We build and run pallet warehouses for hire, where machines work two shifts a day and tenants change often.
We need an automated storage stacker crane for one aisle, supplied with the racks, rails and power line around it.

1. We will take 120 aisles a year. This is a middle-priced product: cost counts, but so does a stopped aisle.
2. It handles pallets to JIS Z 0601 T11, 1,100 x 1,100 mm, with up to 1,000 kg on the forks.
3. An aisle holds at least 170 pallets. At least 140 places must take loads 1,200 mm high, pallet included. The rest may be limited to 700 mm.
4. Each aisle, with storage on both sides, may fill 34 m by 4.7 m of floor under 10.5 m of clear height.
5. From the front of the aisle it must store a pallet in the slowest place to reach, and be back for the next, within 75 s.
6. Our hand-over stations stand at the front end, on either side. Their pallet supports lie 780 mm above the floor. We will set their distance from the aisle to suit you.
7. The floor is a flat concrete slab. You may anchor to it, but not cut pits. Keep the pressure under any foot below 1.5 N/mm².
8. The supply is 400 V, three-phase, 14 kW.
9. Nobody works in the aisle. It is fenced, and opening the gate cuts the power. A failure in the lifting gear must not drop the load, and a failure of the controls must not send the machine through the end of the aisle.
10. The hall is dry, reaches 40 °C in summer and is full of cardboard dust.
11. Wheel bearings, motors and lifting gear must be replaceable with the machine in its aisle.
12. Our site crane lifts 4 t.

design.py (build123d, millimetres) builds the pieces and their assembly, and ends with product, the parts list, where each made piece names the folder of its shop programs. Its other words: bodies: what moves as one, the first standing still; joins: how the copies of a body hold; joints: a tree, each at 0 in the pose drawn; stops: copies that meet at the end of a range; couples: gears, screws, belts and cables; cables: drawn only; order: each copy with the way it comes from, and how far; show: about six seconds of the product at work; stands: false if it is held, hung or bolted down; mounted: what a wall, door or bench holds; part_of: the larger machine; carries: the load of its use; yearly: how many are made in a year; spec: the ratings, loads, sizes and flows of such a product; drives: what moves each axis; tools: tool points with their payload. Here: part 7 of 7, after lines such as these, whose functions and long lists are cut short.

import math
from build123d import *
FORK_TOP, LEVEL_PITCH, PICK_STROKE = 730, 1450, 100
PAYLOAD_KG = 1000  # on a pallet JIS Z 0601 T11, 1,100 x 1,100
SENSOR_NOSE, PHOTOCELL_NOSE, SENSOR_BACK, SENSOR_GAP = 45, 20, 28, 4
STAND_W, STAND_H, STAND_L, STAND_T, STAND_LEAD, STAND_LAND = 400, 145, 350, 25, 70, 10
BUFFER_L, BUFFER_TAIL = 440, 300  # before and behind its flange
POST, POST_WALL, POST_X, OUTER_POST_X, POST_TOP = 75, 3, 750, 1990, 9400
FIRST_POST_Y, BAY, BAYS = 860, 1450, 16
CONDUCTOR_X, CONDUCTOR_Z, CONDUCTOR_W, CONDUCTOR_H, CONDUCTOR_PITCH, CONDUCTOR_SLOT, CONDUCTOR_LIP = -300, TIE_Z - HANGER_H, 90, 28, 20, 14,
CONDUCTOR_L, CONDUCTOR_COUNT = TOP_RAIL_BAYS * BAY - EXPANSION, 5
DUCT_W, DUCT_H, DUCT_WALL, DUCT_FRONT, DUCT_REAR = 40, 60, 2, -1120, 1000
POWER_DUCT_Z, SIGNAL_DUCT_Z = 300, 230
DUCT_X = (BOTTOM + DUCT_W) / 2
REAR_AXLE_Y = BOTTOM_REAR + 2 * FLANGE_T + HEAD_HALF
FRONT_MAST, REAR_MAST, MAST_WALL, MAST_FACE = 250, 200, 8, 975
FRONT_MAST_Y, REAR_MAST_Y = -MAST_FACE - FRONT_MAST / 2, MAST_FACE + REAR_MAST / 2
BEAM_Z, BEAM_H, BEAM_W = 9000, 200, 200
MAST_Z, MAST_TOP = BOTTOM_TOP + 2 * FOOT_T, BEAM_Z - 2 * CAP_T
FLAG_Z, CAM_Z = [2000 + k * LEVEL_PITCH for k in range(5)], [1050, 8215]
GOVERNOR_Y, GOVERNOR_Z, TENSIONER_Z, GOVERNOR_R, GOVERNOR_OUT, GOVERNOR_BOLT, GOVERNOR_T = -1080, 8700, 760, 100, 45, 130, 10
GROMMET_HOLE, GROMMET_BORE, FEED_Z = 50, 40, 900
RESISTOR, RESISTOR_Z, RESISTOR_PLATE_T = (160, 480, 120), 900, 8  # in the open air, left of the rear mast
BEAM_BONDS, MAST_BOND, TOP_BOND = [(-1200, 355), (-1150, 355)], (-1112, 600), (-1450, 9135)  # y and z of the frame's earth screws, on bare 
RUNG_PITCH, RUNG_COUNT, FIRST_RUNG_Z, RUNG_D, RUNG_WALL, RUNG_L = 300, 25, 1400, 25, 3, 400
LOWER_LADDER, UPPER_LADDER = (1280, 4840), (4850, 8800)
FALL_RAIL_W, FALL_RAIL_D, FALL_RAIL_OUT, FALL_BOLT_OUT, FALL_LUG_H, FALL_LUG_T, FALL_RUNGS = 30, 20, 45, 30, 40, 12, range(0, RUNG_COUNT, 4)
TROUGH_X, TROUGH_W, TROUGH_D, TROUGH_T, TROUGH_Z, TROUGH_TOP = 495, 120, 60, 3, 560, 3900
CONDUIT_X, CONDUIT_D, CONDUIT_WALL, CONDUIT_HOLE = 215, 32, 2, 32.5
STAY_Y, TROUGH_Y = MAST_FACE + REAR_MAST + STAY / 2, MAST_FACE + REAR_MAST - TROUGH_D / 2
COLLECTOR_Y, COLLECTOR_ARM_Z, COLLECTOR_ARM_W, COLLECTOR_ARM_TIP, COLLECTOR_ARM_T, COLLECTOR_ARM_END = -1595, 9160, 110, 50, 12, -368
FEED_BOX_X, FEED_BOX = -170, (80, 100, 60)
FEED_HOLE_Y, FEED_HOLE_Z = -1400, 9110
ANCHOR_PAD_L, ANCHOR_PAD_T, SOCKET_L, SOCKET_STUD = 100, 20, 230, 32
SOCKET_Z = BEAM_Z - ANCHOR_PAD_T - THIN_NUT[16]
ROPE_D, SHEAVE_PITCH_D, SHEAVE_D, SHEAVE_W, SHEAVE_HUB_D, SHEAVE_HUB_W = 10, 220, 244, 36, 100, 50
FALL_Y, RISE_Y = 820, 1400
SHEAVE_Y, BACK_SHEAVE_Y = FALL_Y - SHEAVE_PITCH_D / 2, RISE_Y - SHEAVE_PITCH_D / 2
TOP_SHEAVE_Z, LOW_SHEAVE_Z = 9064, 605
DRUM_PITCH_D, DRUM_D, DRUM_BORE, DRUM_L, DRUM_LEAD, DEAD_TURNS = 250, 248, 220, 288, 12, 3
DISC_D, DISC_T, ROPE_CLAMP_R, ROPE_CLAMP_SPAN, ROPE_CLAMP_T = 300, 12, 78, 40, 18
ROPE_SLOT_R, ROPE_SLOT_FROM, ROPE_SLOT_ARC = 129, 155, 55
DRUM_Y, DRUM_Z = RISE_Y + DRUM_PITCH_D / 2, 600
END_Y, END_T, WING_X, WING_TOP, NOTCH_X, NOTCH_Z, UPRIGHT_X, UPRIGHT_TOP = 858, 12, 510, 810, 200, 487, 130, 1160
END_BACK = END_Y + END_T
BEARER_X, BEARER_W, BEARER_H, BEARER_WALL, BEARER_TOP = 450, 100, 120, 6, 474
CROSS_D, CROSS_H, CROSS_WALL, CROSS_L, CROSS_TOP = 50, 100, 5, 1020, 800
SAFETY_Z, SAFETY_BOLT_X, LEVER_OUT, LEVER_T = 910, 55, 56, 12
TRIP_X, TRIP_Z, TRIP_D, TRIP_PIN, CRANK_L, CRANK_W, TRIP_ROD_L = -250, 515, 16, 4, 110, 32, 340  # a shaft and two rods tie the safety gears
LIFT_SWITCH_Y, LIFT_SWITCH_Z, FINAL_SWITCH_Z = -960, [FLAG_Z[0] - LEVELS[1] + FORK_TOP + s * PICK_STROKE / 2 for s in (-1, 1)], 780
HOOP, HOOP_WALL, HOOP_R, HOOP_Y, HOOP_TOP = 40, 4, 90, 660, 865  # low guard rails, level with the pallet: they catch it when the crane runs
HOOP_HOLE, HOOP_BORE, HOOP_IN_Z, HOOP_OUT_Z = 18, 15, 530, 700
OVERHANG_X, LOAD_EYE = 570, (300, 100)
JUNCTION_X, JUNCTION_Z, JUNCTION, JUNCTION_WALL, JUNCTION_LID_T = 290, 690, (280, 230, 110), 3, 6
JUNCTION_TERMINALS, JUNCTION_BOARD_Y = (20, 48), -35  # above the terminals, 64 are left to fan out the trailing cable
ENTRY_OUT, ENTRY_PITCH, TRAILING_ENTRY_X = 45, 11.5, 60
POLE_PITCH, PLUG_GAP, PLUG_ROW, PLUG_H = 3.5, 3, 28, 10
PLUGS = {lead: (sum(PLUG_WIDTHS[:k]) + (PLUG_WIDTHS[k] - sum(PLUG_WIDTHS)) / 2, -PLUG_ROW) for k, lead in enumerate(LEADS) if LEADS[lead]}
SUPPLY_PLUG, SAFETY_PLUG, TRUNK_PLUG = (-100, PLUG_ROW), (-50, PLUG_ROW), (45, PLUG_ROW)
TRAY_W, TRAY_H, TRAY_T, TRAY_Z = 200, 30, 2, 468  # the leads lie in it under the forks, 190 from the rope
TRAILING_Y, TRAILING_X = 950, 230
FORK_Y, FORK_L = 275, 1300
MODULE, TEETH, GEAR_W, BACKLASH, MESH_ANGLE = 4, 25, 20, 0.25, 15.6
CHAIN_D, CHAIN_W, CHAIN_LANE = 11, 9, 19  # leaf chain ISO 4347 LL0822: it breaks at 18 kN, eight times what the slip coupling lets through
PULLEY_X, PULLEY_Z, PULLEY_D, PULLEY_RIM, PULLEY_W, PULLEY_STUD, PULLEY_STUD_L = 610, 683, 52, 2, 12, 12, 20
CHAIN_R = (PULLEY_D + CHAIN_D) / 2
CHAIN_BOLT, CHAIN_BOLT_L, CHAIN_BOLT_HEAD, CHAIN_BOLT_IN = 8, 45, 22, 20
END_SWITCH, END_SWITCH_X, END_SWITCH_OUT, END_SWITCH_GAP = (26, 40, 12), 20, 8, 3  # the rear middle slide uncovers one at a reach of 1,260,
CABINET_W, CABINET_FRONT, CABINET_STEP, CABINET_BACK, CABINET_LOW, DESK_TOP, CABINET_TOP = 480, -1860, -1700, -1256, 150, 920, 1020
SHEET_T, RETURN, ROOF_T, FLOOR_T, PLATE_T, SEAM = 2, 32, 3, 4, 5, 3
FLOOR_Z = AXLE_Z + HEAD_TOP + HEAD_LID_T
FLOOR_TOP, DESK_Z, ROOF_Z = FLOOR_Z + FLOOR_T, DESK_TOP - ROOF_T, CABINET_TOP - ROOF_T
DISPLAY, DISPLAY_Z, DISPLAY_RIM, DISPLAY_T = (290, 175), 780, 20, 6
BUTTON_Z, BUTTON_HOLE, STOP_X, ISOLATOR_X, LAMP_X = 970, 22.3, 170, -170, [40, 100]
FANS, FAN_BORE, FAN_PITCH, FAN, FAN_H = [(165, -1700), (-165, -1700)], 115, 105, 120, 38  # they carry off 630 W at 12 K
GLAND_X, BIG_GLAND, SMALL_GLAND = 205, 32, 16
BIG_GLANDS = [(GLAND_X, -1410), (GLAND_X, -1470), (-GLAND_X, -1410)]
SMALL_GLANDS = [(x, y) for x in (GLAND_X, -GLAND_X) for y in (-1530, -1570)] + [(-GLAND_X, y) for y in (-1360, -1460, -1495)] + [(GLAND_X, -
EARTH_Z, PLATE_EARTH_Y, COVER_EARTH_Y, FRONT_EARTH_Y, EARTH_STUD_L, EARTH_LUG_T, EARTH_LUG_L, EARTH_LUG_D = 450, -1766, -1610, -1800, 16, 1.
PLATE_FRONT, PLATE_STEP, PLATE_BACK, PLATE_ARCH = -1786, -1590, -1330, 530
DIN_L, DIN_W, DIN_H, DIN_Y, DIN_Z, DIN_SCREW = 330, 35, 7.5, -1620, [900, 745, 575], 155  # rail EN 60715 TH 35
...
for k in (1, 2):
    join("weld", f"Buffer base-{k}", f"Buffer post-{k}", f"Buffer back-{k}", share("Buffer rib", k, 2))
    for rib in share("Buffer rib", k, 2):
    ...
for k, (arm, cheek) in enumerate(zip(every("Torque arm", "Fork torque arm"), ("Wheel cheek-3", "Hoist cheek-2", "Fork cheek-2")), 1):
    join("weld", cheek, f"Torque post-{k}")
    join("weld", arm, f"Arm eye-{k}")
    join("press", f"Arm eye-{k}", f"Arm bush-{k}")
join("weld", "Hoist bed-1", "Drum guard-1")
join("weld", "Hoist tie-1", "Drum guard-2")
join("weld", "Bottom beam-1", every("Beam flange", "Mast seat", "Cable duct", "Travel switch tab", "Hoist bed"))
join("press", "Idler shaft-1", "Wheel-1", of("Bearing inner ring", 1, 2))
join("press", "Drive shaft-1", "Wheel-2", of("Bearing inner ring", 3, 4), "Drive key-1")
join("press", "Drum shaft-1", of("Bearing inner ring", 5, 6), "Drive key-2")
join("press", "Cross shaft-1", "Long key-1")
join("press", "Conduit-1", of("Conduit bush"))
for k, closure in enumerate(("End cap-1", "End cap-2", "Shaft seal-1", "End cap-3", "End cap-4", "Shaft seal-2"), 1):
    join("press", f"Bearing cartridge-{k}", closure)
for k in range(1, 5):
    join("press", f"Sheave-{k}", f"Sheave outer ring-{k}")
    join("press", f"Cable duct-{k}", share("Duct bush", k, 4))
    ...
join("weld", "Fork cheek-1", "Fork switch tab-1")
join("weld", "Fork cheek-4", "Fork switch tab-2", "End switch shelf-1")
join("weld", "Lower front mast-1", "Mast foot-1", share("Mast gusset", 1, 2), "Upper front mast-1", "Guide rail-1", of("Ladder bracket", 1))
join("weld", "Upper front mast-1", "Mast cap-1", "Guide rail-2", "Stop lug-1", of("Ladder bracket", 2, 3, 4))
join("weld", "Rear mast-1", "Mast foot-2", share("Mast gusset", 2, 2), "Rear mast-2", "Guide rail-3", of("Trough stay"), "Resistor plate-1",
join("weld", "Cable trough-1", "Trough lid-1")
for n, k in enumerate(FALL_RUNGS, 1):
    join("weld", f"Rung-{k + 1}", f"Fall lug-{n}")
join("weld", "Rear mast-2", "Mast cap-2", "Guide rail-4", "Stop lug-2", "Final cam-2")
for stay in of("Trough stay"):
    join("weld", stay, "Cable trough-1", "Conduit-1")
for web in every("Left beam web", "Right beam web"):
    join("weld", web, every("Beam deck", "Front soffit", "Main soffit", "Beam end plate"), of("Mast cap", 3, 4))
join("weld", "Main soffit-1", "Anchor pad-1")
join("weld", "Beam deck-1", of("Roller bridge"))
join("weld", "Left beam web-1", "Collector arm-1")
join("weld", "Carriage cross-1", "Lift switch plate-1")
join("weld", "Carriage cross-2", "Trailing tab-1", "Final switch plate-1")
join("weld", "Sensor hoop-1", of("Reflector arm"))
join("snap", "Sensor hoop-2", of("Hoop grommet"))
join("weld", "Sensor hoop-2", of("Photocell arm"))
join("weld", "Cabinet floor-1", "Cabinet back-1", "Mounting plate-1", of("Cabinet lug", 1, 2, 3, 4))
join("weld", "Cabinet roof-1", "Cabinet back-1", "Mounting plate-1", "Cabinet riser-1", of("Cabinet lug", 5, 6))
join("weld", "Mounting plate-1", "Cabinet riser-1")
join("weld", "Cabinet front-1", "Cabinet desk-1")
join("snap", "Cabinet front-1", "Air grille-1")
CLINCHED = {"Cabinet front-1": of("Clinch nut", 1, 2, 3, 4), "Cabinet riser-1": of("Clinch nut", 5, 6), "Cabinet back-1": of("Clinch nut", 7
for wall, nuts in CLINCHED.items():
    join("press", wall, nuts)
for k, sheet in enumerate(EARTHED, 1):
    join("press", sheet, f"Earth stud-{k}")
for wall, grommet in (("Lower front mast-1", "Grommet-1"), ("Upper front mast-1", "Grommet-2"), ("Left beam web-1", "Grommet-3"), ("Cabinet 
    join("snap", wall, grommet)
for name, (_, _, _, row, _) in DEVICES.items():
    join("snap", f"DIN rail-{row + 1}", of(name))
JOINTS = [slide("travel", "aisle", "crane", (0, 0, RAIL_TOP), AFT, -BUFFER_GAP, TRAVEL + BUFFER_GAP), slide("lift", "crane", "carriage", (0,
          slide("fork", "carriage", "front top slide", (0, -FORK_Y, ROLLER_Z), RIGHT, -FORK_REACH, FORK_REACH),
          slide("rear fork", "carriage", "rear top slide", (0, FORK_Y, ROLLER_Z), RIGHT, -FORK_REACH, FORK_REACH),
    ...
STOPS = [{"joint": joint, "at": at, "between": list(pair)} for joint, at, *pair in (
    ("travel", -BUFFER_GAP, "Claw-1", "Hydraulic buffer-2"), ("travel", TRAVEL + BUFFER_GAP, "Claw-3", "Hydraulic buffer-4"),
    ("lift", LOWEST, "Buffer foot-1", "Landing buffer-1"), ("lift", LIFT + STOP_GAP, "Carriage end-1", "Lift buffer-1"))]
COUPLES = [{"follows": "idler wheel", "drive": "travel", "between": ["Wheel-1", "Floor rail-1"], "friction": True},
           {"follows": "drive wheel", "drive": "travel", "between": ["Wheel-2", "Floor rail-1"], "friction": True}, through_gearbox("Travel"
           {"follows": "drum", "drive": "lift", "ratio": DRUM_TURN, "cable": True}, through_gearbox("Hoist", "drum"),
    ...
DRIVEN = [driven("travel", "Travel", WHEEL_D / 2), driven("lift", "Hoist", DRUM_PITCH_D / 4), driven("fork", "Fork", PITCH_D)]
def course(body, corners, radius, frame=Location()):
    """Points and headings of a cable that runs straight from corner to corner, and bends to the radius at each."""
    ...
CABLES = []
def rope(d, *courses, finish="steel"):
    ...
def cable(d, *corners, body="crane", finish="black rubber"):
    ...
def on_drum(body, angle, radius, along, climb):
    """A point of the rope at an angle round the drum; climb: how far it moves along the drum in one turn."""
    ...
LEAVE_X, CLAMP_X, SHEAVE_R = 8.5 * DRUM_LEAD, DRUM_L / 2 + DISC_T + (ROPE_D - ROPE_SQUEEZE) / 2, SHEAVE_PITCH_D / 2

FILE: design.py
rope(ROPE_D, course("drum", [(22, -ROPE_CLAMP_R, CLAMP_X), (-112, -ROPE_CLAMP_R, CLAMP_X), (-123, -38, CLAMP_X)], 3.2 * ROPE_D, DRUM),
     [on_drum("drum", 178, ROPE_SLOT_R, CLAMP_X - 10, 270), on_drum("drum", 150, ROPE_SLOT_R, CLAMP_X - 22, 60)],
     [on_drum("crane", 180 + angle, DRUM_PITCH_D / 2, LEAVE_X + DRUM_LEAD * angle / 360, DRUM_LEAD) for angle in range(360 * DEAD_TURNS - 90, -1, -45)],
     course("crane", [(0, RISE_Y, TOP_SHEAVE_Z), (0, RISE_Y, TOP_SHEAVE_Z + SHEAVE_R), (0, -FALL_Y, TOP_SHEAVE_Z + SHEAVE_R), (0, -FALL_Y, TOP_SHEAVE_Z)], SHEAVE_R),
     course("carriage", [(0, -FALL_Y, LOW_SHEAVE_Z), (0, -FALL_Y, LOW_SHEAVE_Z - SHEAVE_R), (0, FALL_Y, LOW_SHEAVE_Z - SHEAVE_R), (0, FALL_Y, LOW_SHEAVE_Z)], SHEAVE_R),
     [["crane", [0, FALL_Y, SOCKET_Z - SOCKET_L], list(UP)]])
# The governor's rope is a loop that is fast to the front safety gear's lever; rods and trip shaft lift the rear one with it. The linkage is drawn at rest
LOOP_X, LOOP_NEAR, LOOP_FAR = SAFETY_EYE[0], GOVERNOR_Y + GOVERNOR_R, GOVERNOR_Y - GOVERNOR_R
rope(6, [["carriage", [LOOP_X, LOOP_NEAR, SAFETY_Z + 12], list(UP)]],
     course("crane", [(LOOP_X, y, z) for y, z in [(LOOP_NEAR, GOVERNOR_Z), (LOOP_NEAR, GOVERNOR_Z + GOVERNOR_R), (LOOP_FAR, GOVERNOR_Z + GOVERNOR_R), (LOOP_FAR, TENSIONER_Z - GOVERNOR_R),
                                                  (LOOP_NEAR, TENSIONER_Z - GOVERNOR_R), (LOOP_NEAR, TENSIONER_Z)]], GOVERNOR_R),
     [["carriage", [LOOP_X, LOOP_NEAR, SAFETY_Z - 12], list(UP)]])
# Leaf chains: each runs from an anchor bolt on a fork's base round a roller of the middle slide to one on the top slide, which so goes twice as far.
for k, half in enumerate(HALVES):
    low, high = PULLEY_Z - CHAIN_R, PULLEY_Z + CHAIN_R
    on_base, on_slide = ([(0, 0, z) for z in (CHAIN_BOLT_HEAD, FORK_L)][::s] for s in (1, -1))
    rope(CHAIN_D, course("carriage", on_base, CHAIN_R, AT["Chain bolt"][k])[:1],
         course(f"{FORK_NAMES[k // 2]} middle slide", [(-PULLEY_X - out, -CHAIN_LANE, z) for out, z in ((0, low), (CHAIN_R, low), (CHAIN_R, high), (0, high))], CHAIN_R, half),
         course(f"{FORK_NAMES[k // 2]} top slide", on_slide, CHAIN_R, AT["Chain bolt"][len(HALVES) + k])[1:], finish="blackened steel")

# Electrics
# The conductor line's feed, the fence's gate switch and the optical modem's partner belong to the warehouse.
# 400 V 3-phase and earth, 32 A: conductor rail, collector, feed box, 4 x 6 mm2 down the front mast, isolator, breaker, two main contactors in series, terminal strip.
#   Travel motor 4 kW 8.4 A (peak 13): fuses 16 A, travel inverter, 4 x 2.5 mm2 and brake cores, left power duct.
#   Hoist motor 7.5 kW 15 A (peak 23): hoist inverter, 4 x 4 mm2 and brake cores, right power duct. The inverters share a DC link and its braking resistor, on the rear mast.
#   Fork motor 1.5 kW 3.5 A (peak 5.3): fuses 10 A, fork inverter, 4 x 1.5 mm2 and brake cores in the trailing cable, junction box.
#   Three spring brakes 400 V 0.3 A: fuses 6 A, a brake contactor each, behind the main contactors; its coil hangs on a relay of the brake board, which a PLC output switches.
#   Earth: from the strip's earth terminals to a stud on the mounting plate, on each cover and on the front box, and by a core of its own to each motor, the resistor and the junction box.
#     Leads of 6 mm2 bond the bottom frame to the strip, the front mast to the bottom frame, and the top beam to the feed box; the masts' milled joints are left bare.
# 24 V 10 A, from the power supply behind the breaker: PLC, safety relay, display, lamps, two fans, brake board, optical modem, range finder, and the sensor board (fused 1 A).
#   Encoders: travel and hoist by the signal ducts, fork by the sensor board and trailing cable, each to its inverter. The inverters take their orders from the PLC.
#   Travel switch, load cell: terminal strip and PLC. Two lift switches, the forks' two end switches: sensor board, trailing cable, terminal strip and PLC.
# Stop circuit, two channels with cores of their own, to the safety relay: stop button, governor switch, load cell switch, the resistor's thermal switch, the travel's final switch,
#   and by sensor board and trailing cable the lift's final switch and the safety gears' switches. Each drops both main contactors, whatever the PLC does, and the brakes close.
# Fork interlock: the centre switch of each top slide goes the same way to the safety relay. While either is off, the relay holds the travel inverter in safe torque off,
#   and gives the hoist inverter only the second that a pick stroke takes.
GREY_LEAD, ORANGE_LEAD, EARTH_LEAD = "#7d8184 plastic", "#d9731a plastic", "#7fa321 plastic"


def terminal(name, end, y=0, k=1):
    """A point on a rail device's upper (1) or lower (-1) face, and the way out of it."""
    _, h, depth, row, along = DEVICES[name]
    return Vector(-PLATE_T / 2 - DIN_H - 0.4 * depth, along[k - 1] + y, DIN_Z[row] + end * h / 2), Vector(0, 0, end)


def inverter_terminal(k, x, y, end=-1):
    (at_y, at_z), size = PLATE_UNITS[k]
    return Vector(x, at_y + y, at_z + end * size[1] / 2), Vector(0, 0, end)


def tail(end, length):
    return [tuple(end[0]), tuple(end[0] + end[1] * length)]


def wire(d, a, b, lane=None, finish=GREY_LEAD):
    """A bundle of cores in the cabinet; with a lane, it passes in front of the devices at that x."""
    start, finish_at = tail(a, 3.3 * d), tail(b, 3.3 * d)
    cable(d, *start, *([(lane, *start[1][1:]), (lane, *finish_at[1][1:])] if lane else []), *finish_at[::-1], finish=finish)


def level(end, z):
    """Out of a terminal to height z."""
    return [tuple(end[0]), (end[0].X, end[0].Y, z)]


def link(d, a, b, z, finish=GREY_LEAD):
    """Between two terminals, at height z."""
    cable(d, *level(a, z), *level(b, z)[::-1], finish=finish)


def behind_riser(x, z):
    return Vector(x, CABINET_STEP + CONTACTS_DEEP, z), Vector(AFT)


def board_edge(x, end):
    return Vector(-PLATE_T / 2 - STANDOFF_H - BOARD_T - 4, BRAKE_BOARD_AT[0] - x, BRAKE_BOARD_AT[1] + end * (BRAKE_BOARD[1] / 2 - 3)), Vector(0, 0, end)


def strip(y, end=1):
    return terminal("Terminal strip", end, y)


def motor_end(name, entry, *end):
    return tuple((AT[f"{name} stator"][0] * Pos(entry(DRIVES[name][0], *end))).position)


def into_duct(gland, z, duct_z=None):
    """Down through a gland of the cabinet's floor, past the frame's flange, and into the duct on that side."""
    x, y = gland
    return [(x, y, z), (x, DUCT_FRONT - 105, z), (math.copysign(DUCT_X, x), DUCT_FRONT - 45, z)]


def in_box(*points):
    return [tuple((JUNCTION_AT * Pos(point)).position) for point in points]


def up_from_board(x, y):
    return in_box(*[(x, JUNCTION_BOARD_Y + y, z) for z in (BOARD_SEAT + BOARD_T + PLUG_H, ENTRY_OUT)])


def under_box(name, z):
    """From its plug or terminal in the junction box, through its entry, down to height z."""
    x, mouth, over = ENTRY_X[name], 10 - JUNCTION[1] / 2, ENTRY_OUT + 16
    inside = up_from_board(*PLUGS[name]) if name in PLUGS else in_box((x, JUNCTION_TERMINALS[0], over), (x, mouth + 25, over))
    return inside + in_box((x, mouth, ENTRY_OUT)) + [(JUNCTION_X + x, END_Y - ENTRY_OUT, z)]


def tray_lead(name, y, z, *corners, d=4.5):
    """Down into the tray, forward along it to y, and up to height z."""
    start = under_box(name, TRAY_Z + TRAY_T + d / 2 + 0.5)
    x, _, low = start[-1]
    cable(d, *start, (x, y, low), (x, y, z), *corners, body="carriage")


def plug(name, k, out=0):
    return tuple((AT[name][k - 1] * Pos(0, 0, SENSOR_BACK + out)).position)


def crimp(lug, out=0):
    """Where a ring terminal's wire leaves it."""
    return tuple((lug * Pos(EARTH_LUG_L + out, 0, EARTH_LUG_D / 2)).position)


# the supply
FEED_BACK, FEED_LOOP_Y, FEED_IN_X, FEED_OUT_X = COLLECTOR_Y + FEED_BOX[1] / 2, COLLECTOR_Y + 105, FEED_BOX_X - 24, FEED_BOX_X + 6
FEED_BOX_Z = COLLECTOR_ARM_Z - FEED_BOX[2] / 2
cable(15, (CONDUCTOR_X, COLLECTOR_Y + 18, COLLECTOR_ARM_Z + 38), (CONDUCTOR_X, FEED_LOOP_Y, COLLECTOR_ARM_Z + 38), (FEED_IN_X, FEED_LOOP_Y, FEED_BOX_Z), (FEED_IN_X, FEED_BACK, FEED_BOX_Z))
cable(15, (FEED_OUT_X, FEED_BACK, FEED_BOX_Z), (FEED_OUT_X, FEED_BACK + 40, FEED_BOX_Z), (FEED_OUT_X, FEED_HOLE_Y, FEED_HOLE_Z), (FEED_DROP[0], FEED_HOLE_Y, FEED_HOLE_Z), (*FEED_DROP, FEED_HOLE_Z),
      (*FEED_DROP, FEED_Z + 5), (FEED_DROP[0], PLATE_BACK + 18, FEED_Z + 5), (ISOLATOR_X - 12, PLATE_BACK + 18, FEED_Z + 5), (ISOLATOR_X - 12, PLATE_BACK - 100, FEED_Z + 5),
      *tail(behind_riser(ISOLATOR_X - 12, BUTTON_Z - 10), 100)[::-1])
BREAKER_IN = terminal("Breaker", 1)
cable(8, tuple(behind_riser(ISOLATOR_X + 12, BUTTON_Z + 10)[0]), (ISOLATOR_X + 12, BREAKER_IN[0].Y, BUTTON_Z + 10), *level(BREAKER_IN, BUTTON_Z + 10)[::-1], finish=GREY_LEAD)
wire(8, terminal("Breaker", -1, -4), terminal("Main contactor", -1, 2))
wire(8, terminal("Main contactor", 1, -4), terminal("Main contactor", 1, 4, 2))
wire(8, terminal("Main contactor", -1, 0, 2), strip(-20), -140)
wire(4, terminal("Breaker", -1, -18), terminal("Power supply", 1, -20), -130)
for k, y in enumerate((-115, 25, 130)):
    link(8, strip(y, -1), inverter_terminal(k, 70, -30), PLATE_ARCH - 18)
for k, (d, x) in ((k, lead) for k in (0, 1) for lead in ((6, 110), (5, 135))):  # DC link and fieldbus
    link(d, inverter_terminal(k, x, 40, 1), inverter_terminal(k + 1, x, -40, 1), FEED_Z)
for d, start, gland, z, aside, finish in ((9, level(inverter_terminal(1, 60, -5), 470), SMALL_GLANDS[4], POWER_DUCT_Z + 17, 0, ORANGE_LEAD),  # the resistor, and its thermal switch
                                          (4.5, level(terminal("Safety relay", -1, 9), 650), SMALL_GLANDS[5], POWER_DUCT_Z - 17, 30, "black rubber")):
    x, y, top = (AT["Braking resistor"][0] * Pos(aside, -RESISTOR[1] / 2, 0.6 * RESISTOR[2])).position
    cable(d, *start, (*gland, start[1][2]), *into_duct(gland, z), (-DUCT_X, y, z), (-CONDUIT_X, y, z), (-CONDUIT_X, y, 560), (x, y, 560), (x, y, top), finish=finish)
# 24 V, controls and the stop circuit
wire(4, terminal("Power supply", -1, -15), strip(-125), -130)
wire(4, terminal("Power supply", -1, 15), terminal("PLC", -1, -65), -135)
wire(6, terminal("PLC", -1, 0), strip(50), -130)
wire(4, terminal("Safety relay", -1), strip(110), -130)
wire(4, terminal("Safety relay", 1, -4), terminal("Main contactor", -1, 15, 2), -130)
wire(3, terminal("Main contactor", 1, 12), terminal("Main contactor", 1, -12, 2))
wire(5, terminal("PLC", -1, 65), board_edge(BRAKE_INPUT_X, -1), -145)
for k in (1, 2, 3):
    wire(4, board_edge(BRAKE_OUTPUT_X[k - 1], 1), terminal("Brake contactor", -1, 10, k), -125 - 6 * k)
    wire(4, terminal("Brake contactor", -1, -10, k), strip(40 + 25 * k), -148 - 5 * k)
for k, (x, end) in enumerate(((LAMP_X[0], terminal("PLC", 1, -34)), (LAMP_X[1], terminal("PLC", 1, 8)), (STOP_X, terminal("Safety relay", 1, 4)))):
    (start, (_, y, z)), last, aside = tail(behind_riser(x, BUTTON_Z), 16 + 8 * k), tail(end, 24), -202 - 7 * k
    cable(4, start, (x, y, z), (x, y, ROOF_Z - 15), (aside, y, ROOF_Z - 15), (aside, y, last[1][2]), *last[::-1], finish=GREY_LEAD)
cable(5, (-100, CABINET_FRONT + 45, DISPLAY_Z + 45), (-100, DIN_Y - 55, DISPLAY_Z + 45), (-50, DIN_Y - 55, DISPLAY_Z + 45), (-50, DIN_Y - 55, DIN_Z[1] + DEVICES["PLC"][1] / 2), finish=GREY_LEAD)
for (x, y), aside in zip(FANS, (0, 12)):
    cable(4, (x - math.copysign(FAN / 2, x), y + aside, FLOOR_TOP + 25), *level(strip(y + aside - DIN_Y, -1), FLOOR_TOP + 25)[::-1], finish=GREY_LEAD)
cable(5, *level(terminal("PLC", -1, 40), 640), (-110, DIN_Y + 45, 640), (-110, DIN_Y + 45, 470), *level(inverter_terminal(1, 100, -20), 470)[::-1], finish=GREY_LEAD)
cable(4, *level(terminal("Safety relay", -1, -12), 630), (-118, DIN_Y + 96, 630), (-118, DIN_Y + 96, 482), *level(inverter_terminal(0, 150, 30), 482)[::-1], finish=GREY_LEAD)
# earth
for lug, y in zip(AT["Earth lug"], (-128, -35, -10, -100)):
    link(4, (Vector(crimp(lug)), Vector(UP)), strip(y, -1), EARTH_Z + 48, EARTH_LEAD)
BONDS = AT["Bond lug"]
x, y, z = crimp(BONDS[0], 30)
cable(4, *level(strip(10, -1), FLOOR_TOP + 12), (*SMALL_GLANDS[7], FLOOR_TOP + 12), (*SMALL_GLANDS[7], z), (GLAND_X, y, z), (x, y, z), crimp(BONDS[0]), finish=EARTH_LEAD)
(_, y, high), low = crimp(BONDS[2], 40), BEAM_BONDS[1][1]
cable(4, crimp(BONDS[1]), (x, y, low), (CONDUIT_X, y, low), (CONDUIT_X, y, high), (x, y, high), crimp(BONDS[2]), finish=EARTH_LEAD)
(x, y, z), out = crimp(BONDS[3], 25), FEED_BOX_X + FEED_BOX[0] / 2 - 12
cable(4, (out, FEED_BACK, z), (out, FEED_BACK + 20, z), (x, y, z), crimp(BONDS[3]), finish=EARTH_LEAD)
# motors, encoders and sensors of the frame
TRAVEL_BOX, TRAVEL_ENCODER = motor_end("Travel", terminal_entry, -1), motor_end("Travel", encoder_entry)
HOIST_BOX, HOIST_ENCODER = motor_end("Hoist", terminal_entry, -1), motor_end("Hoist", encoder_entry)
cable(12, *level(inverter_terminal(0, 130, 55), 490), (*BIG_GLANDS[2], 490), *into_duct(BIG_GLANDS[2], POWER_DUCT_Z), (-DUCT_X, DRUM_Y, POWER_DUCT_Z), (TRAVEL_BOX[0], DRUM_Y, POWER_DUCT_Z),
      (*TRAVEL_BOX[:2], POWER_DUCT_Z), TRAVEL_BOX, finish=ORANGE_LEAD)
cable(14, *level(inverter_terminal(1, 70, 50), 480), (70, BIG_GLANDS[0][1], 480), (*BIG_GLANDS[0], 480), *into_duct(BIG_GLANDS[0], POWER_DUCT_Z + 15), (DUCT_X, RISE_Y, POWER_DUCT_Z + 15),
      (HOIST_BOX[0], RISE_Y, POWER_DUCT_Z + 15), (HOIST_BOX[0], RISE_Y, DRUM_Z), HOIST_BOX, finish=ORANGE_LEAD)
cable(7, *level(inverter_terminal(0, 95, 45), 455), (*SMALL_GLANDS[3], 455), *into_duct(SMALL_GLANDS[3], SIGNAL_DUCT_Z - 12), (-DUCT_X, DRUM_Y, SIGNAL_DUCT_Z - 12), (-400, DRUM_Y, SIGNAL_DUCT_Z - 12),
      (-400, REAR_AXLE_Y, SIGNAL_DUCT_Z - 12), (-400, *TRAVEL_ENCODER[1:]), TRAVEL_ENCODER)
cable(7, *level(inverter_terminal(1, 150, 25), 540), (*SMALL_GLANDS[0], 540), *into_duct(SMALL_GLANDS[0], SIGNAL_DUCT_Z + 12), (DUCT_X, DRUM_Y, SIGNAL_DUCT_Z + 12), (490, DRUM_Y, SIGNAL_DUCT_Z + 12),
      (490, DRUM_Y, 460), (490, HOIST_ENCODER[1], 460), (490, *HOIST_ENCODER[1:]), HOIST_ENCODER)
for start, gland, z, end in ((level(strip(70, -1), 445), SMALL_GLANDS[1], SIGNAL_DUCT_Z + 2, plug("Proximity switch", 1)),
                             (level(terminal("Safety relay", -1, 17), 665), SMALL_GLANDS[6], SIGNAL_DUCT_Z + 32, plug("Final switch", 1))):
    cable(4.5, *start, (*gland, start[1][2]), (*gland, z), (gland[0], DUCT_FRONT, z), (*end[:2], z), end)
MODEM_Y, RANGER_Y, INSTRUMENT_Z = AT["Optical modem"][0].position.Y, AT["Range finder"][0].position.Y, FLOOR_Z + 45
cable(7, *level(terminal("PLC", -1, 52), 660), (-GLAND_X, SMALL_GLANDS[2][1], 660), *into_duct(SMALL_GLANDS[2], SIGNAL_DUCT_Z + 12), (-DUCT_X, BACK_SHEAVE_Y, SIGNAL_DUCT_Z + 12),
      (-250, BACK_SHEAVE_Y, SIGNAL_DUCT_Z + 12), (-250, BACK_SHEAVE_Y, INSTRUMENT_Z), (-250, MODEM_Y, INSTRUMENT_Z), (-28, MODEM_Y, INSTRUMENT_Z))
cable(6, *[(x, y, INSTRUMENT_Z) for x, y in ((28, MODEM_Y), (70, MODEM_Y), (70, RANGER_Y), (28, RANGER_Y))])
for x, z, y, head in ((14, FEED_Z + 3, 135, [(-FRONT_MAST / 2 - 21, FRONT_MAST_Y - 10, GOVERNOR_Z + 135), (-FRONT_MAST / 2 - 21, FRONT_MAST_Y - 10, GOVERNOR_LEAD_Z), (-60, FRONT_MAST_Y - 10, GOVERNOR_LEAD_Z),
                                            (-60, FRONT_MAST_Y - 60, GOVERNOR_LEAD_Z), (14, FRONT_MAST_Y - 60, GOVERNOR_LEAD_Z)]),
                      (6, FEED_Z - 12, 125, [(27, FALL_Y, BEAM_Z - 60), (LOAD_LEAD_AT[0], FALL_Y, BEAM_Z - 60), (*LOAD_LEAD_AT, BEAM_Z - 60), (*LOAD_LEAD_AT, BEAM_Z + 28),
                                             (LOAD_LEAD_AT[0], -FALL_Y, BEAM_Z + 28), (*LOAD_DROP, BEAM_Z + 60), (*LOAD_DROP, MAST_TOP - 50)])):
    cable(5, *head, (x, head[-1][1], z), (x, CABINET_BACK - 24, z), (x, CABINET_BACK - 24, 760 - y), (strip(y)[0].X, CABINET_BACK - 24, 760 - y), *level(strip(y), 760 - y)[::-1])
# The trailing cable: up the conduit, over its bow, through the gland on the trough, and down to a loop that hangs free.
BOW_Z, LOOP_Z, LOOP_R = 4220, 140, 160
BOX_TOP = (JUNCTION_X + TRAILING_ENTRY_X, END_Y - ENTRY_OUT)
rope(20, course("crane", [*level(inverter_terminal(2, 110, 10), 590), (*BIG_GLANDS[1], 500), *into_duct(BIG_GLANDS[1], POWER_DUCT_Z - 13), (DUCT_X, DUCT_REAR + 45, POWER_DUCT_Z - 13),
                          (CONDUIT_X, DUCT_REAR + 95, POWER_DUCT_Z - 13), (CONDUIT_X, STAY_Y, POWER_DUCT_Z - 13), (CONDUIT_X, STAY_Y, TROUGH_Z)], 64),
     course("crane", [(CONDUIT_X, STAY_Y, TROUGH_TOP), (CONDUIT_X, STAY_Y, BOW_Z), (TROUGH_X, TROUGH_Y, BOW_Z), (TROUGH_X, TROUGH_Y, TROUGH_TOP)], 140),
     course("carriage", [(TROUGH_X, TROUGH_Y, LOOP_Z + LOOP_R), (TROUGH_X, TROUGH_Y, LOOP_Z), (TRAILING_X, TRAILING_Y, LOOP_Z), (TRAILING_X, TRAILING_Y, JUNCTION_Z)], LOOP_R),
     course("carriage", [(TRAILING_X, TRAILING_Y, CROSS_TOP), (TRAILING_X, TRAILING_Y, CROSS_TOP + 130), (*BOX_TOP, CROSS_TOP + 130), (*BOX_TOP, JUNCTION_Z + JUNCTION_TERMINALS[1])], 88),
     finish="black rubber")
link(6, inverter_terminal(2, 85, 35), strip(105, -1), 460)
# on the carriage
for d, at in ((4, SUPPLY_PLUG), (6, SAFETY_PLUG), (6, TRUNK_PLUG)):
    cable(d, *in_box((at[0], JUNCTION_TERMINALS[0], ENTRY_OUT)), *up_from_board(*at)[::-1], body="carriage", finish=GREY_LEAD)
RIB_LANE, RIB_LANE_Y, SWITCH_Z = BEAM_W / 2 + 4, END_Y - ENTRY_OUT, SAFETY_Z - 80


def up_to_safety_gear(s):
    round_edge, outside = UPRIGHT_X + 16, s * (END_BACK + 24)
    return [(RIB_LANE, s * RIB_LANE_Y, HOOP_IN_Z), *[(x, y, SWITCH_Z) for x, y in ((RIB_LANE, s * RIB_LANE_Y), (round_edge, s * RIB_LANE_Y), (round_edge, outside), (76, outside))]]


cable(4.5, *under_box("REAR_GEAR", HOOP_IN_Z), *up_to_safety_gear(1), body="carriage")
tray_lead("FRONT_GEAR", -RIB_LANE_Y, HOOP_IN_Z, *up_to_safety_gear(-1))
(x, y, z), over = plug("Final switch", 2, 23), WING_TOP + 70
cable(4.5, *under_box("FINAL_LIFT", TRIP_Z), (RIB_LANE, RIB_LANE_Y + 12, TRIP_Z), (RIB_LANE, RIB_LANE_Y + 12, over), (x - 40, RIB_LANE_Y + 12, over), (x, y, over), (x, y, z), plug("Final switch", 2), body="carriage")
for name, switch, out in (("END_LEFT", AT["End switch"][0], 28), ("END_RIGHT", AT["End switch"][1], 38)):
    x, y, z = (switch * Pos(0, END_SWITCH[1], END_SWITCH[2] / 2)).position
    tray_lead(name, y + out, z - 36, (x, y + out, z - 36), (x, y + out, z), (x, y, z))
for k, name in enumerate(("FRONT_CENTRE", "REAR_CENTRE"), 1):
    behind = plug("Centre switch", k, 28)
    tray_lead(name, *behind[1:], behind, plug("Centre switch", k))
for k, name in ((2, "LEVEL_LOW"), (3, "LEVEL_HIGH")):
    x, (_, y, z), over = JUNCTION_X + ENTRY_X[name], plug("Proximity switch", k), WING_TOP + 25
    tray_lead(name, 8 - END_Y, over, (x, y, over), (x, y, z), plug("Proximity switch", k))
tray_lead("LOAD", LOAD_EYE[1], HOOP_IN_Z, plug("Photocell", 5, 40), plug("Photocell", 5))
x, y, z = motor_end("Fork", terminal_entry, 1)
tray_lead("MOTOR", y, z, (x, y, z), d=10)
x, y, z = motor_end("Fork", encoder_entry)
tray_lead("ENCODER", 30, z, (x, 30, z), (x, y, z), d=6)
for name, photocell, side, lane in (("RIGHT_OVERHANG", 1, 1, 2.6), ("RIGHT_BAY", 2, 1, -2.6), ("LEFT_OVERHANG", 3, -1, 2.6), ("LEFT_BAY", 4, -1, -2.6)):
    x, y, z, behind = BEARER_X + side * abs(lane), HOOP_Y + lane, HOOP_IN_Z + lane, plug("Photocell", photocell, 20)
    entering = under_box(name, z) + [(x, HOOP_Y + 50, z), (x, y - 3, z), (x, y, z + 60)]
    arch = [(x, y, HOOP_OUT_Z), (x, y, HOOP_TOP), (-x, y, HOOP_TOP), (-x, y, HOOP_TOP - HOOP_R)]
    leaving = [(side * x, y, HOOP_OUT_Z - side * 50), (side * x, y, HOOP_OUT_Z), (side * (BEARER_X + 45), y, HOOP_OUT_Z), (*behind[:2], HOOP_OUT_Z), behind, plug("Photocell", photocell)]
    rope(4.5, course("carriage", entering, 14.5), course("carriage", arch, HOOP_R) * (side < 0), course("carriage", leaving, 14.5), finish="black rubber")

# ---- Order of assembly. Weldments are painted before anything is screwed to them; ropes, chains and cables go in last.
def put(pieces, way=UP, travel=60):
    return {"put": [pieces] if isinstance(pieces, str) else list(pieces), "from": list(way), "travel": travel}


def lay(pieces):
    """What a group starts with."""
    return {"put": [pieces] if isinstance(pieces, str) else list(pieces)}


def lead(pieces, *moves):
    return {**lay(pieces), "path": [list(move) for move in moves]}


def one_by_one(pieces, way=UP, travel=60):
    return [put(piece, way, travel) for piece in pieces]


def axially(pieces, travel=None, sense=1):
    """Screws, rollers and the like come along their own z; those that point the same way share a step."""
    steps = {}
    for copy in [pieces] if isinstance(pieces, str) else pieces:
        name, k = copy.rsplit("-", 1)
        way = tuple(round(sense * c) for c in AT[name][int(k) - 1].z_axis.direction)
        steps.setdefault((name, way), put([], way, travel or FASTENERS[name][2] + 25))["put"].append(copy)
    return list(steps.values())


def group(name, *steps):
    return {"group": name, "steps": [step for listed in steps for step in (listed if isinstance(listed, list) else [listed])]}


def bearing(k):
    """Bearing k onto its shaft, its cartridge over it, and the bolts."""
    way = tuple(CARTRIDGES[k - 1].z_axis.direction)
    return [put([f"Bearing inner ring-{k}", f"Bearing outer ring-{k}"], way, 320), put(f"Bearing cartridge-{k}", way, 320), *axially(share("Cartridge bolt", k, 6))]


def wheel_head(k, shaft):
    out = (FORE, AFT)[k - 1]
    return [group(f"wheelset {k}", lay(shaft), put(f"Wheel-{k}", LEFT, 380)),
            group(f"head {k}", lay(f"Head flange-{k}"), put(share("Wheel cheek", k, 2), out), put(f"Strike plate-{k}", out), put(f"Head lid-{k}"), put(f"Guide plate-{k}", DOWN), [put("Torque post-1", LEFT)] * (k == 2),
                  put(f"@wheelset {k}", DOWN, 320), bearing(2 * k - 1), bearing(2 * k), axially(share("Rail roller", k, 2), 40))]


def armed_gearmotor(k, name, arm, bolts):
    way = tuple(ARMS[k - 1].z_axis.direction)
    return [group(f"arm {k}", lay(arm), put(f"Arm eye-{k}", way), put(f"Arm bush-{k}", way)),
            group(f"{name.lower()} gearmotor", lay(gearmotor(name)), put(f"@arm {k}", [-c for c in way]), axially(bolts))]


def sheave_set(k):
    return group(f"sheave {k}", lay(f"Sheave-{k}"), put([f"Sheave inner ring-{k}", f"Sheave outer ring-{k}"], RIGHT), put(f"Sheave circlip-{k}", RIGHT),
                 put(f"Sheave spacer-{2 * k - 1}", LEFT), put(f"Sheave spacer-{2 * k}", RIGHT))


def hang_sheave(k):
    moves = [(0, 13 * (k == 2), -1), (0, 0, -400)] if k < 3 else [(0, 250 * (7 - 2 * k), 0), (0, 0, 1000)]
    pin = [(240, 0, 0)] + [(0, 200 * (7 - 2 * k), 0), (0, 0, 1000)] * (k > 2)
    return [lead(f"@sheave {k}", *moves), lead(f"Sheave pin-{k}", *pin), put(f"Keeper-{k}", UP if k < 3 else DOWN, 20), *axially(share("Keeper bolt", k, 4))]


def fork(k):
    """It is built on its back, on the middle slide; each gear is pinned as it goes in."""
    near, far, outward = 2 * k - 1, 2 * k, (FORE, AFT)[k - 1]
    steps = [group(f"rack {k}", lay(f"Rack-{k}"), axially(share("Chain pulley", k, 2), 30), axially(share("Rack stop", k, 2)))]
    welded_on = {1: ["Fork switch tab-1"], 2: ["Torque post-3"], 3: [], 4: ["Fork switch tab-2", "End switch shelf-1"]}
    for n, out, inside in ((near, FORE, AFT), (far, AFT, FORE)):
        steps += [group(f"gear {n}", lay(f"Fork gear-{n}"), axially(share("Gear bush", n, 4), 30)),
                  group(f"anchor {n}", lay(f"Chain bolt-{n}"), axially(f"Chain nut-{2 * n - 1}", 40, -1)),
                  group(f"cleat {n}", lay(f"Chain cleat-{n}"), axially(f"Chain bolt-{4 + n}", 30)),
                  group(f"cheek {n}", lay(f"Fork cheek-{n}"), put([f"Fork lug-{n}", f"Chain lug-{n}"], inside), one_by_one(welded_on[n], out),
                        axially(share("Base roller", n, 4), 30), axially(share("Base roller nut", n, 4)), axially(share("Glider", n, 8), 30),
                        put(f"@anchor {n}", (RIGHT, LEFT)[n % 2], 40), axially(f"Chain nut-{2 * n}"), [put(of("End switch"), AFT), *axially(of("End switch screw"))] * (n == 4)),
                  group(f"shoe {n}", lay(f"Fork shoe-{n}"), put(f"Shoe block-{n}"))]
    return steps + [
        group(f"top slide {k}", lay(f"Top slide-{k}"), put(f"Fork vane-{k}", outward), axially(share("Slide roller", k, 2), 20), axially(share("Slide roller nut", k, 2)),
              axially(share("Glider", 2 + k, 4), 20)),
        group(f"cross shaft {k}", lay(FORK_SHAFTS[k - 1]), put(f"Short key-{near}")),
        group(f"fork {k}", lay(f"Middle slide-{k}"), put(f"@rack {k}", DOWN), axially(share("Rack screw", k, 2)), axially(share("Slide stop", k, 2)),
              put(f"@cheek {near}", RIGHT, FORK_L + 20), put(f"@cheek {far}", LEFT, FORK_L + 20), put([f"@shoe {near}", f"@shoe {far}"], DOWN, 150),
              axially(share("Base dowel", k, 2), 100), axially(share("Base bolt", k, 2)), axially(share("Base nut", k, 2)),
              [step for n in (near, far) for step in (put(f"@gear {n}", DOWN, 170), *axially(f"Gear pin-{n}", 110), *axially(f"Gear pin nut-{n}"))],
              lead(f"Fork pinion-{k}", (0, -outward[1] * (GEAR_W + 0.5), 0), (0, 0, -170)), put(f"@cross shaft {k}", outward, 400),
              [step for n in (near, far) for step in (put([f"Flange unit-{n}", f"Flange unit ring-{n}"], (AFT, FORE)[n % 2], 320), *axially(share("Unit bolt", n, 4)), *axially(f"Unit screw-{n}"))],
              axially(f"Hub screw-{k}", 12), put(f"Short key-{far}"), put(f"@top slide {k}", RIGHT, FORK_L + 20), put(f"@cleat {near}", RIGHT, 140), put(f"@cleat {far}", LEFT, 140),
              axially(share("Cleat screw", k, 2)))]


def trip_rod(k):
    low, high = 2 * k - 1, 2 * k
    return group(f"trip rod {k}", lay(f"Trip rod-{k}"), put(f"Rod nut-{low}", DOWN), put(f"Rod nut-{high}"), put(f"Rod end-{low}", DOWN), put(f"Rod end-{high}"))


def rack_frame(k):
    """Its two posts are welded up between their feet and heads, and braced lying flat; load arms, rails and pads follow in the same jig."""
    parts = ON_FRAME[k]
    return group(f"frame {k}", lay(share("Post foot", k, len(FRAMES))), put(of("Post", 4 * k - 3, 4 * k - 1)), put(of("Post", 4 * k - 2, 4 * k)), put(share("Post head", k, len(FRAMES))),
                 put(share("Diagonal", k, len(FRAMES)) + [f"Top diagonal-{k}", f"Frame tie-{k}"], FORE, 100),
                 put(parts[LEFT], LEFT), put(parts["rails"], RIGHT, FRAME_DEPTH + 2 * POST), [put(parts[way], way) for way in (RIGHT, FORE, AFT) if parts[way]])


def outrigger_side(k):
    inward = tuple(round(c) for c in OUTRIGGERS[k - 1].y_axis.direction)
    return group(f"outrigger {k}", lay(f"Outrigger strut-{k}"), put(f"Outrigger cleat-{k}"), put(f"Outrigger brace-{k}", DOWN), put(f"Brace foot-{k}", inward), [put(HANGER_ARM_OF[k], RIGHT)] if k in HANGER_ARM_OF else [])


def conductor(k):
    start = CONDUCTORS_Y[k - 1]
    return group(f"conductor {k}", lay(f"Conductor rail-{k}"), put(f"Fixed hanger-{k}", FORE, CONDUCTOR_L), put(along("Sliding hanger", start, start + CONDUCTOR_L), UP, 30))


def buffer_stand(k):
    return group(f"buffer {k}", lay(f"Buffer base-{k}"), put([f"Buffer post-{k}", f"Buffer back-{k}"]), put(share("Buffer rib", k, 2) + of("Reflector post") * (k == 2), UP, STAND_H),
                 axially(share("Hydraulic buffer", k, 2), BUFFER_TAIL + 20), axially(share("Buffer bolt", k, 2)))


ORDER = [
    # the chassis: bottom frame, wheel heads, hoist and travel drive
    *wheel_head(1, "Idler shaft-1"), *wheel_head(2, "Drive shaft-1"),
    group("drum", lay("Drum shell-1"), put("Drum flange-1", LEFT), put("Drum flange-2", RIGHT), put("Drum shaft-1", RIGHT, 700), put("Rope clamp-1", RIGHT), axially(of("Rope clamp bolt"))),
    *armed_gearmotor(1, "Travel", "Torque arm-1", share("Arm bolt", 1, 2)), *armed_gearmotor(2, "Hoist", "Torque arm-2", share("Arm bolt", 2, 2)),
    *armed_gearmotor(3, "Fork", "Fork torque arm-1", of("Fork arm bolt")),
    group("chassis", lay("Bottom beam-1"), put("Beam flange-1", FORE), put("Beam flange-2", AFT), put(every("Mast seat", "Hoist bed")), put(of("Hoist cheek")), put("Hoist tie-1", UP, 100),
          put(of("Drum guard"), AFT, 200), put("Torque post-2", RIGHT), put(share("Cable duct", 1, 2) + ["Travel switch tab-1"], LEFT), put(share("Cable duct", 2, 2) + ["Travel switch tab-2"], RIGHT),
          axially(of("Duct bush"), 20), put("@drum", AFT, 320), bearing(5), bearing(6), axially(of("Flange dowel"), 60, -1), put("@head 1", FORE), put("@head 2", AFT), axially(of("Flange bolt")),
          axially(of("End cap"), 30), axially(of("Shaft seal"), 260, -1), put("Drive key-1"), put("Drive key-2", AFT),
          put("@travel gearmotor", LEFT, 200), put("@hoist gearmotor", RIGHT, 250), axially(of("Arm washer", 1, 2), 20), axially(of("Post bolt", 1, 2)), axially(of("Quill screw", 1, 2)),
          put(every("Range finder", "Optical modem")), axially(of("Instrument bolt")), axially(["Proximity switch-1", "Final switch-1"], 50), axially(of("Landing buffer"), 60),
          put(of("Claw", 1, 2), FORE), put(of("Claw", 3, 4), AFT), axially(of("Claw bolt"))),
    # the carriage and its forks
    *[sheave_set(k) for k in range(1, 5)], *fork(1), *fork(2), trip_rod(1), trip_rod(2),
    *[group(f"block {k}", lay(f"Roller block-{k}"), axially(f"Face roller-{k}", 60)) for k in range(1, 5)], group("deck", lay("Middle deck-1"), axially("Photocell-5", 30)),
    group("carriage", lay("Carriage end-1"), put(of("Bearer") + share("Carriage rib", 1, 2) + ["Cable tray-1"], AFT), put(share("Carriage rib", 2, 2)), put(of("Carriage strut"), DOWN),
          put(of("Rope guard"), DOWN, 130), put("Carriage end-2", AFT), put(of("Buffer foot"), DOWN), put(["Carriage cross-1", "Trip sleeve-1"], FORE), put(["Carriage cross-2", "Trip sleeve-2"], AFT),
          put(every("Fork seat", "Sensor hoop", "Lift switch plate", "Final switch plate")), put("Trailing tab-1", AFT), put(of("Photocell arm"), AFT), put(of("Reflector arm"), FORE),
          axially(of("Hoop grommet"), 20), axially(of("Block shim"), 20), put(["@block 1", "@block 2", "Front safety gear-1"], FORE), put(["@block 3", "@block 4", "Rear safety gear-1"], AFT),
          [lead(share("Block bolt", k, 2), (0, -120 * s, 0), (0, 0, 1100)) for k, s in enumerate(SIDES, 1)], axially(of("Safety bolt")),
          axially(of("Side roller"), 50), axially(of("Roller lock screw")),
          put("Trip shaft-1", FORE, 2 * TRIP_END + 20), put("Trip crank-1", FORE), put("Trip crank-2", AFT), put(of("Crank pin"), UP, 40),
          put("@trip rod 1", FORE), put("@trip rod 2", AFT), axially(of("Rod end bolt")), hang_sheave(3), hang_sheave(4),
          put("Junction box-1", FORE, 30), axially(of("Junction screw"), 120), lead("Sensor board-1", (0, -250, 0), (0, 0, 1000)),
          axially(of("Board screw")[len(BRAKE_BOARD_HOLES):], 110), put("Junction lid-1", FORE, 20), lead(of("Lid screw"), (0, -30, 0), (0, 0, 1000)),
          put("@fork 1", UP, 1100), put(share("Shoe dowel", 1, 2)), axially(share("Shoe bolt", 1, 2)), put("Long key-1"), put("@fork gearmotor", AFT, 250), axially("Arm washer-3", 20),
          axially("Post bolt-3"), axially("Quill screw-3"), put("Shaft coupling-1", AFT), put("@fork 2", AFT, 50), put(share("Shoe dowel", 2, 2)), axially(share("Shoe bolt", 2, 2)),
          axially(of("Hub screw", 3, 4)), axially(of("Centre switch") + of("Proximity switch", 2, 3) + ["Final switch-2"], 50), put(["@deck", *of("Side deck")], UP, 320), axially(of("Deck screw")),
          [put(cell, tuple(place.z_axis.direction), 30) for cell, place in zip(of("Photocell", 1, 2, 3, 4), AT["Photocell"])], axially(of("Cell reflector"), 20), axially(of("Power gland", 4, 7), 30)),
    # masts, ladder, top beam and cabinet
    group("front mast", lay("Mast foot-1"), put("Lower front mast-1"), put(share("Mast gusset", 1, 2)), put("Upper front mast-1"), put("Mast cap-1"), one_by_one(of("Guide rail", 1, 2) + ["Stop lug-1"], AFT),
          put(of("Ladder bracket"), FORE), axially("Lift buffer-1", 60), put(every("Level flag", "Limit cam"), RIGHT), axially(of("Flag screw")), axially(of("Grommet", 1, 2), 30)),
    group("rear mast", lay("Mast foot-2"), put("Rear mast-1"), put(share("Mast gusset", 2, 2)), put("Rear mast-2"), put("Mast cap-2"), one_by_one(of("Guide rail", 3, 4) + ["Stop lug-2"], FORE),
          put(of("Final cam"), RIGHT), put(of("Trough stay"), AFT), put("Conduit-1", UP, TROUGH_TOP), axially(of("Conduit bush"), 20), put("Cable trough-1", FORE), put("Trough lid-1"),
          axially("Power gland-5", 30), put("Resistor plate-1", LEFT), put("Braking resistor-1", LEFT), axially(of("Resistor screw")), axially("Lift buffer-2", 60)),
    *[group(f"{half.lower()} ladder", lay(f"{half} stile-1"), put([f"Rung-{n}" for n, z in enumerate(RUNG_Z, 1) if low < z < high], RIGHT), put([f"Fall lug-{n}" for n, k in enumerate(FALL_RUNGS, 1) if low < RUNG_Z[k] < high], RIGHT, RUNG_L), put(f"{half} stile-2", RIGHT))
      for half, (low, high) in (("Lower", LOWER_LADDER), ("Upper", UPPER_LADDER))],
    group("rope end", lay("Rope socket-1"), axially("Socket nut-1", 40)),

    group("top beam", lay("Left beam web-1"), put(every("Beam deck", "Front soffit", "Main soffit"), RIGHT), put("Right beam web-1", RIGHT), put("Beam end plate-1", FORE), put("Beam end plate-2", AFT),
          put(of("Mast cap", 3, 4) + ["Anchor pad-1"], DOWN), put(of("Roller bridge")), put("Collector arm-1", LEFT), hang_sheave(1), hang_sheave(2), axially(of("Top roller"), 30), put("@rope end", DOWN, 40),
          axially(["Grommet-3", "Power gland-6", "Bond lug-4", *of("Signal gland")[len(SMALL_GLANDS):]], 30), axially("Bond screw-4"), put("Feed box-1", DOWN), axially(of("Feed box bolt")),
          put("Collector-1"), axially(of("Collector bolt"))),
    *[group(wall[:-2].lower(), lay(wall), axially(nuts, 10)) for wall, nuts in CLINCHED.items()],
    group("mounting plate", lay("Mounting plate-1"), axially("Earth stud-1", 25, -1)),
    *[group(f"cover {k}", lay(f"Cabinet cover-{k}"), axially(f"Earth stud-{k + 1}", 25, -1), axially([f"Earth lug-{k + 1}", f"Earth nut-{k + 1}", f"Cover grip-{k}"], 25)) for k in (1, 2)],
    group("front box", lay("@cabinet front"), put("Cabinet desk-1"), axially("Earth stud-4", 25, -1), axially(["Earth lug-4", "Earth nut-4"], 25), put(every("Display", "Air grille"), FORE),
          axially(of("Display screw"))),
    group("cabinet", lay("Cabinet floor-1"), put(["@cabinet back", "@mounting plate", *of("Cabinet lug", 1, 2, 3, 4)]), put("@cabinet riser"), put("Cabinet roof-1"),
          axially(of("Cabinet lug", 5, 6), 20, -1), axially("Panel grommet-1", 30),
          axially(of("Power gland", 1, 2, 3) + of("Signal gland")[:len(SMALL_GLANDS)], 30)),
    # the crane is put together lying on trestles
    group("crane", lay("@chassis"), put("@carriage", UP, 1200),
          lead("@front mast", (0, -60, 0), (0, 0, 1400)), lead("@rear mast", (0, 120, 0), (0, 0, 1400)), [lead(of("Mast dowel", *pair), (0, 0, 70), (200 * s, 0, 0)) for pair, s in zip(((1, 4), (2, 3)), SIDES)],
          [put(share("Mast bolt", k, 4), UP, 70) for k in range(1, 5)],
          axially(of("Bond lug", 1, 2, 3), 20), axially(of("Bond screw", 1, 2, 3)), put(every("Governor", "Tension pulley"), LEFT, 200), axially(of("Governor bolt")),
          put(["@lower ladder", "@upper ladder"], FORE), axially(of("Ladder bolt")), axially(of("Stile sleeve"), 50), axially(of("Ladder nut")), put("Fall rail-1", FORE), axially(of("Fall bolt")),
          put("@top beam", UP, 400), axially(of("Cap bolt")), axially(of("Cap nut"), 40),
          put("@cabinet", FORE, 700), axially(of("Cabinet bolt")), axially(["Earth lug-1", "Earth nut-1"], 25), put(of("Fan"), FORE, 250), axially(of("Fan screw")),
          put(every("Travel inverter", "Hoist inverter", "Fork inverter"), RIGHT, 260), axially(of("Inverter screw"), 260),
          put(every("DIN rail", "Standoff"), LEFT, 260), axially(of("DIN screw"), 260), put("Brake board-1", LEFT, 260), axially(of("Board screw")[:len(BRAKE_BOARD_HOLES)], 260),
          put(every("Stop button", "Isolator handle", "Signal lamp"), FORE), lead(every("Stop contacts", "Lamp holder"), (0, 50, 0), (300, 0, 0)), lead("Isolator-1", (0, 50, 0), (-300, 0, 0))),
    # the racks' frames and the outriggers' sides leave the shop welded and painted
    *[rack_frame(k) for k in ON_FRAME], *[outrigger_side(k) for k in range(1, len(OUTRIGGERS) + 1)], *[conductor(k) for k in range(1, CONDUCTOR_COUNT + 1)], buffer_stand(1), buffer_stand(2),
    # on site: the floor rail is laid and clipped down, the frames are stood up, and all else is bolted to them
    lay(of("Sole shim")), put(of("Sole plate")), put(of("Floor anchor")), *one_by_one(of("Floor rail")), put(every("Rail clip", "Floor cam", "End cam")), *axially(every("Clip bolt", "Cam bolt")),
    put([f"@frame {k}" for k in ON_FRAME]), put(of("Post anchor"), UP, 200), put(share("Stringer", 1, 2), RIGHT, 1500), put(share("Stringer", 2, 2), LEFT, 1500), *axially(of("Stringer screw"), 120),
    put(of("Cross tie"), DOWN, 100), *axially(of("Tie screw"), 120),
    *[put([copy for name in ("Back tie", "Back brace", "Top back brace") for copy in share(name, k, 2)], way) for k, way in ((1, RIGHT), (2, LEFT))],
    put(every("Aisle plan brace", "Rack plan brace")), *axially(of("Angle bolt")),
    put(["@outrigger 1", "@outrigger 4"], FORE, 100), put(["@outrigger 2", "@outrigger 3"], AFT, 100), *axially(of("Brace bolt")), put(of("Outrigger tie"), DOWN, 100), *axially(of("Outrigger screw"), 120),
    put(of("Tie clamp")), put(every("Top rail lead", "Top rail", "Top rail end"), DOWN), *axially(of("Tie clamp bolt")),
    put([f"@conductor {k}" for k in range(1, CONDUCTOR_COUNT + 1)], DOWN), *axially(every("Hanger screw", "Hanger arm bolt"), 120), put(of("Expansion joint"), UP, 30),
    # then the crane is stood up by its lifting eyes, and rolled in between the two rails; the buffers shut it in
    put("@crane", FORE, 4400), put("@buffer 1", FORE, 500), put("@buffer 2", AFT, 500), put(of("Stand anchor")), put("Reflector-1", FORE), *axially(of("Reflector screw")),
    # last the switchgear is clipped in and wired, and the cabinet is shut
    put(every(*DEVICES), LEFT, 260), put("@front box", FORE, 200), *axially(of("Front screw")), put("@cover 1", LEFT), put("@cover 2", RIGHT), *axially(of("Cover screw"))]

SHOW_TRAVEL, SHOW_LIFT, SHOW_REACH = FIRST_POST_Y + 1.5 * BAY, FLAG_Z[2] - LIFT_SWITCH_Z[1], 1350


def lifted(height):
    """The lift with its sheaves; those on top pass twice as much rope."""
    turn = height * 360 / (math.pi * SHEAVE_PITCH_D)
    return {"lift": height, **dict(zip(SHEAVE_NAMES, (-2 * turn, -2 * turn, -turn, -turn)))}


product = {
    "name": "Twin-mast stacker crane", "yearly": 120, "part_of": "automated high-bay warehouse", "stands": False,
    "mounted": every("Sole shim", "Post foot", "Buffer base"),
    "pieces": PIECES, "bodies": BODIES, "joins": JOINS, "joints": JOINTS, "stops": STOPS, "couples": COUPLES, "drives": DRIVEN, "cables": CABLES, "order": ORDER,
    "tools": [{"on": "Top slide-1", "at": [0, 0, FORK_TOP], "payload_kg": PAYLOAD_KG}],
    "carries": [{"on": of("Top slide"), "newtons": 9.81 * PAYLOAD_KG}],
    "show": [{"move": {"travel": SHOW_TRAVEL, **lifted(SHOW_LIFT + PICK_STROKE)}, "seconds": 2.5}, {"move": {"fork": SHOW_REACH}, "seconds": 1}, {"move": lifted(SHOW_LIFT), "seconds": 0.5},
             {"move": {"fork": 0}, "seconds": 1}, {"move": {"travel": 0, **lifted(0)}, "seconds": 2}],
    "spec": {"grams": 1000 * (3400 + 30 * 60 + 192 * 50), "volts": 400, "watts": 14000}}
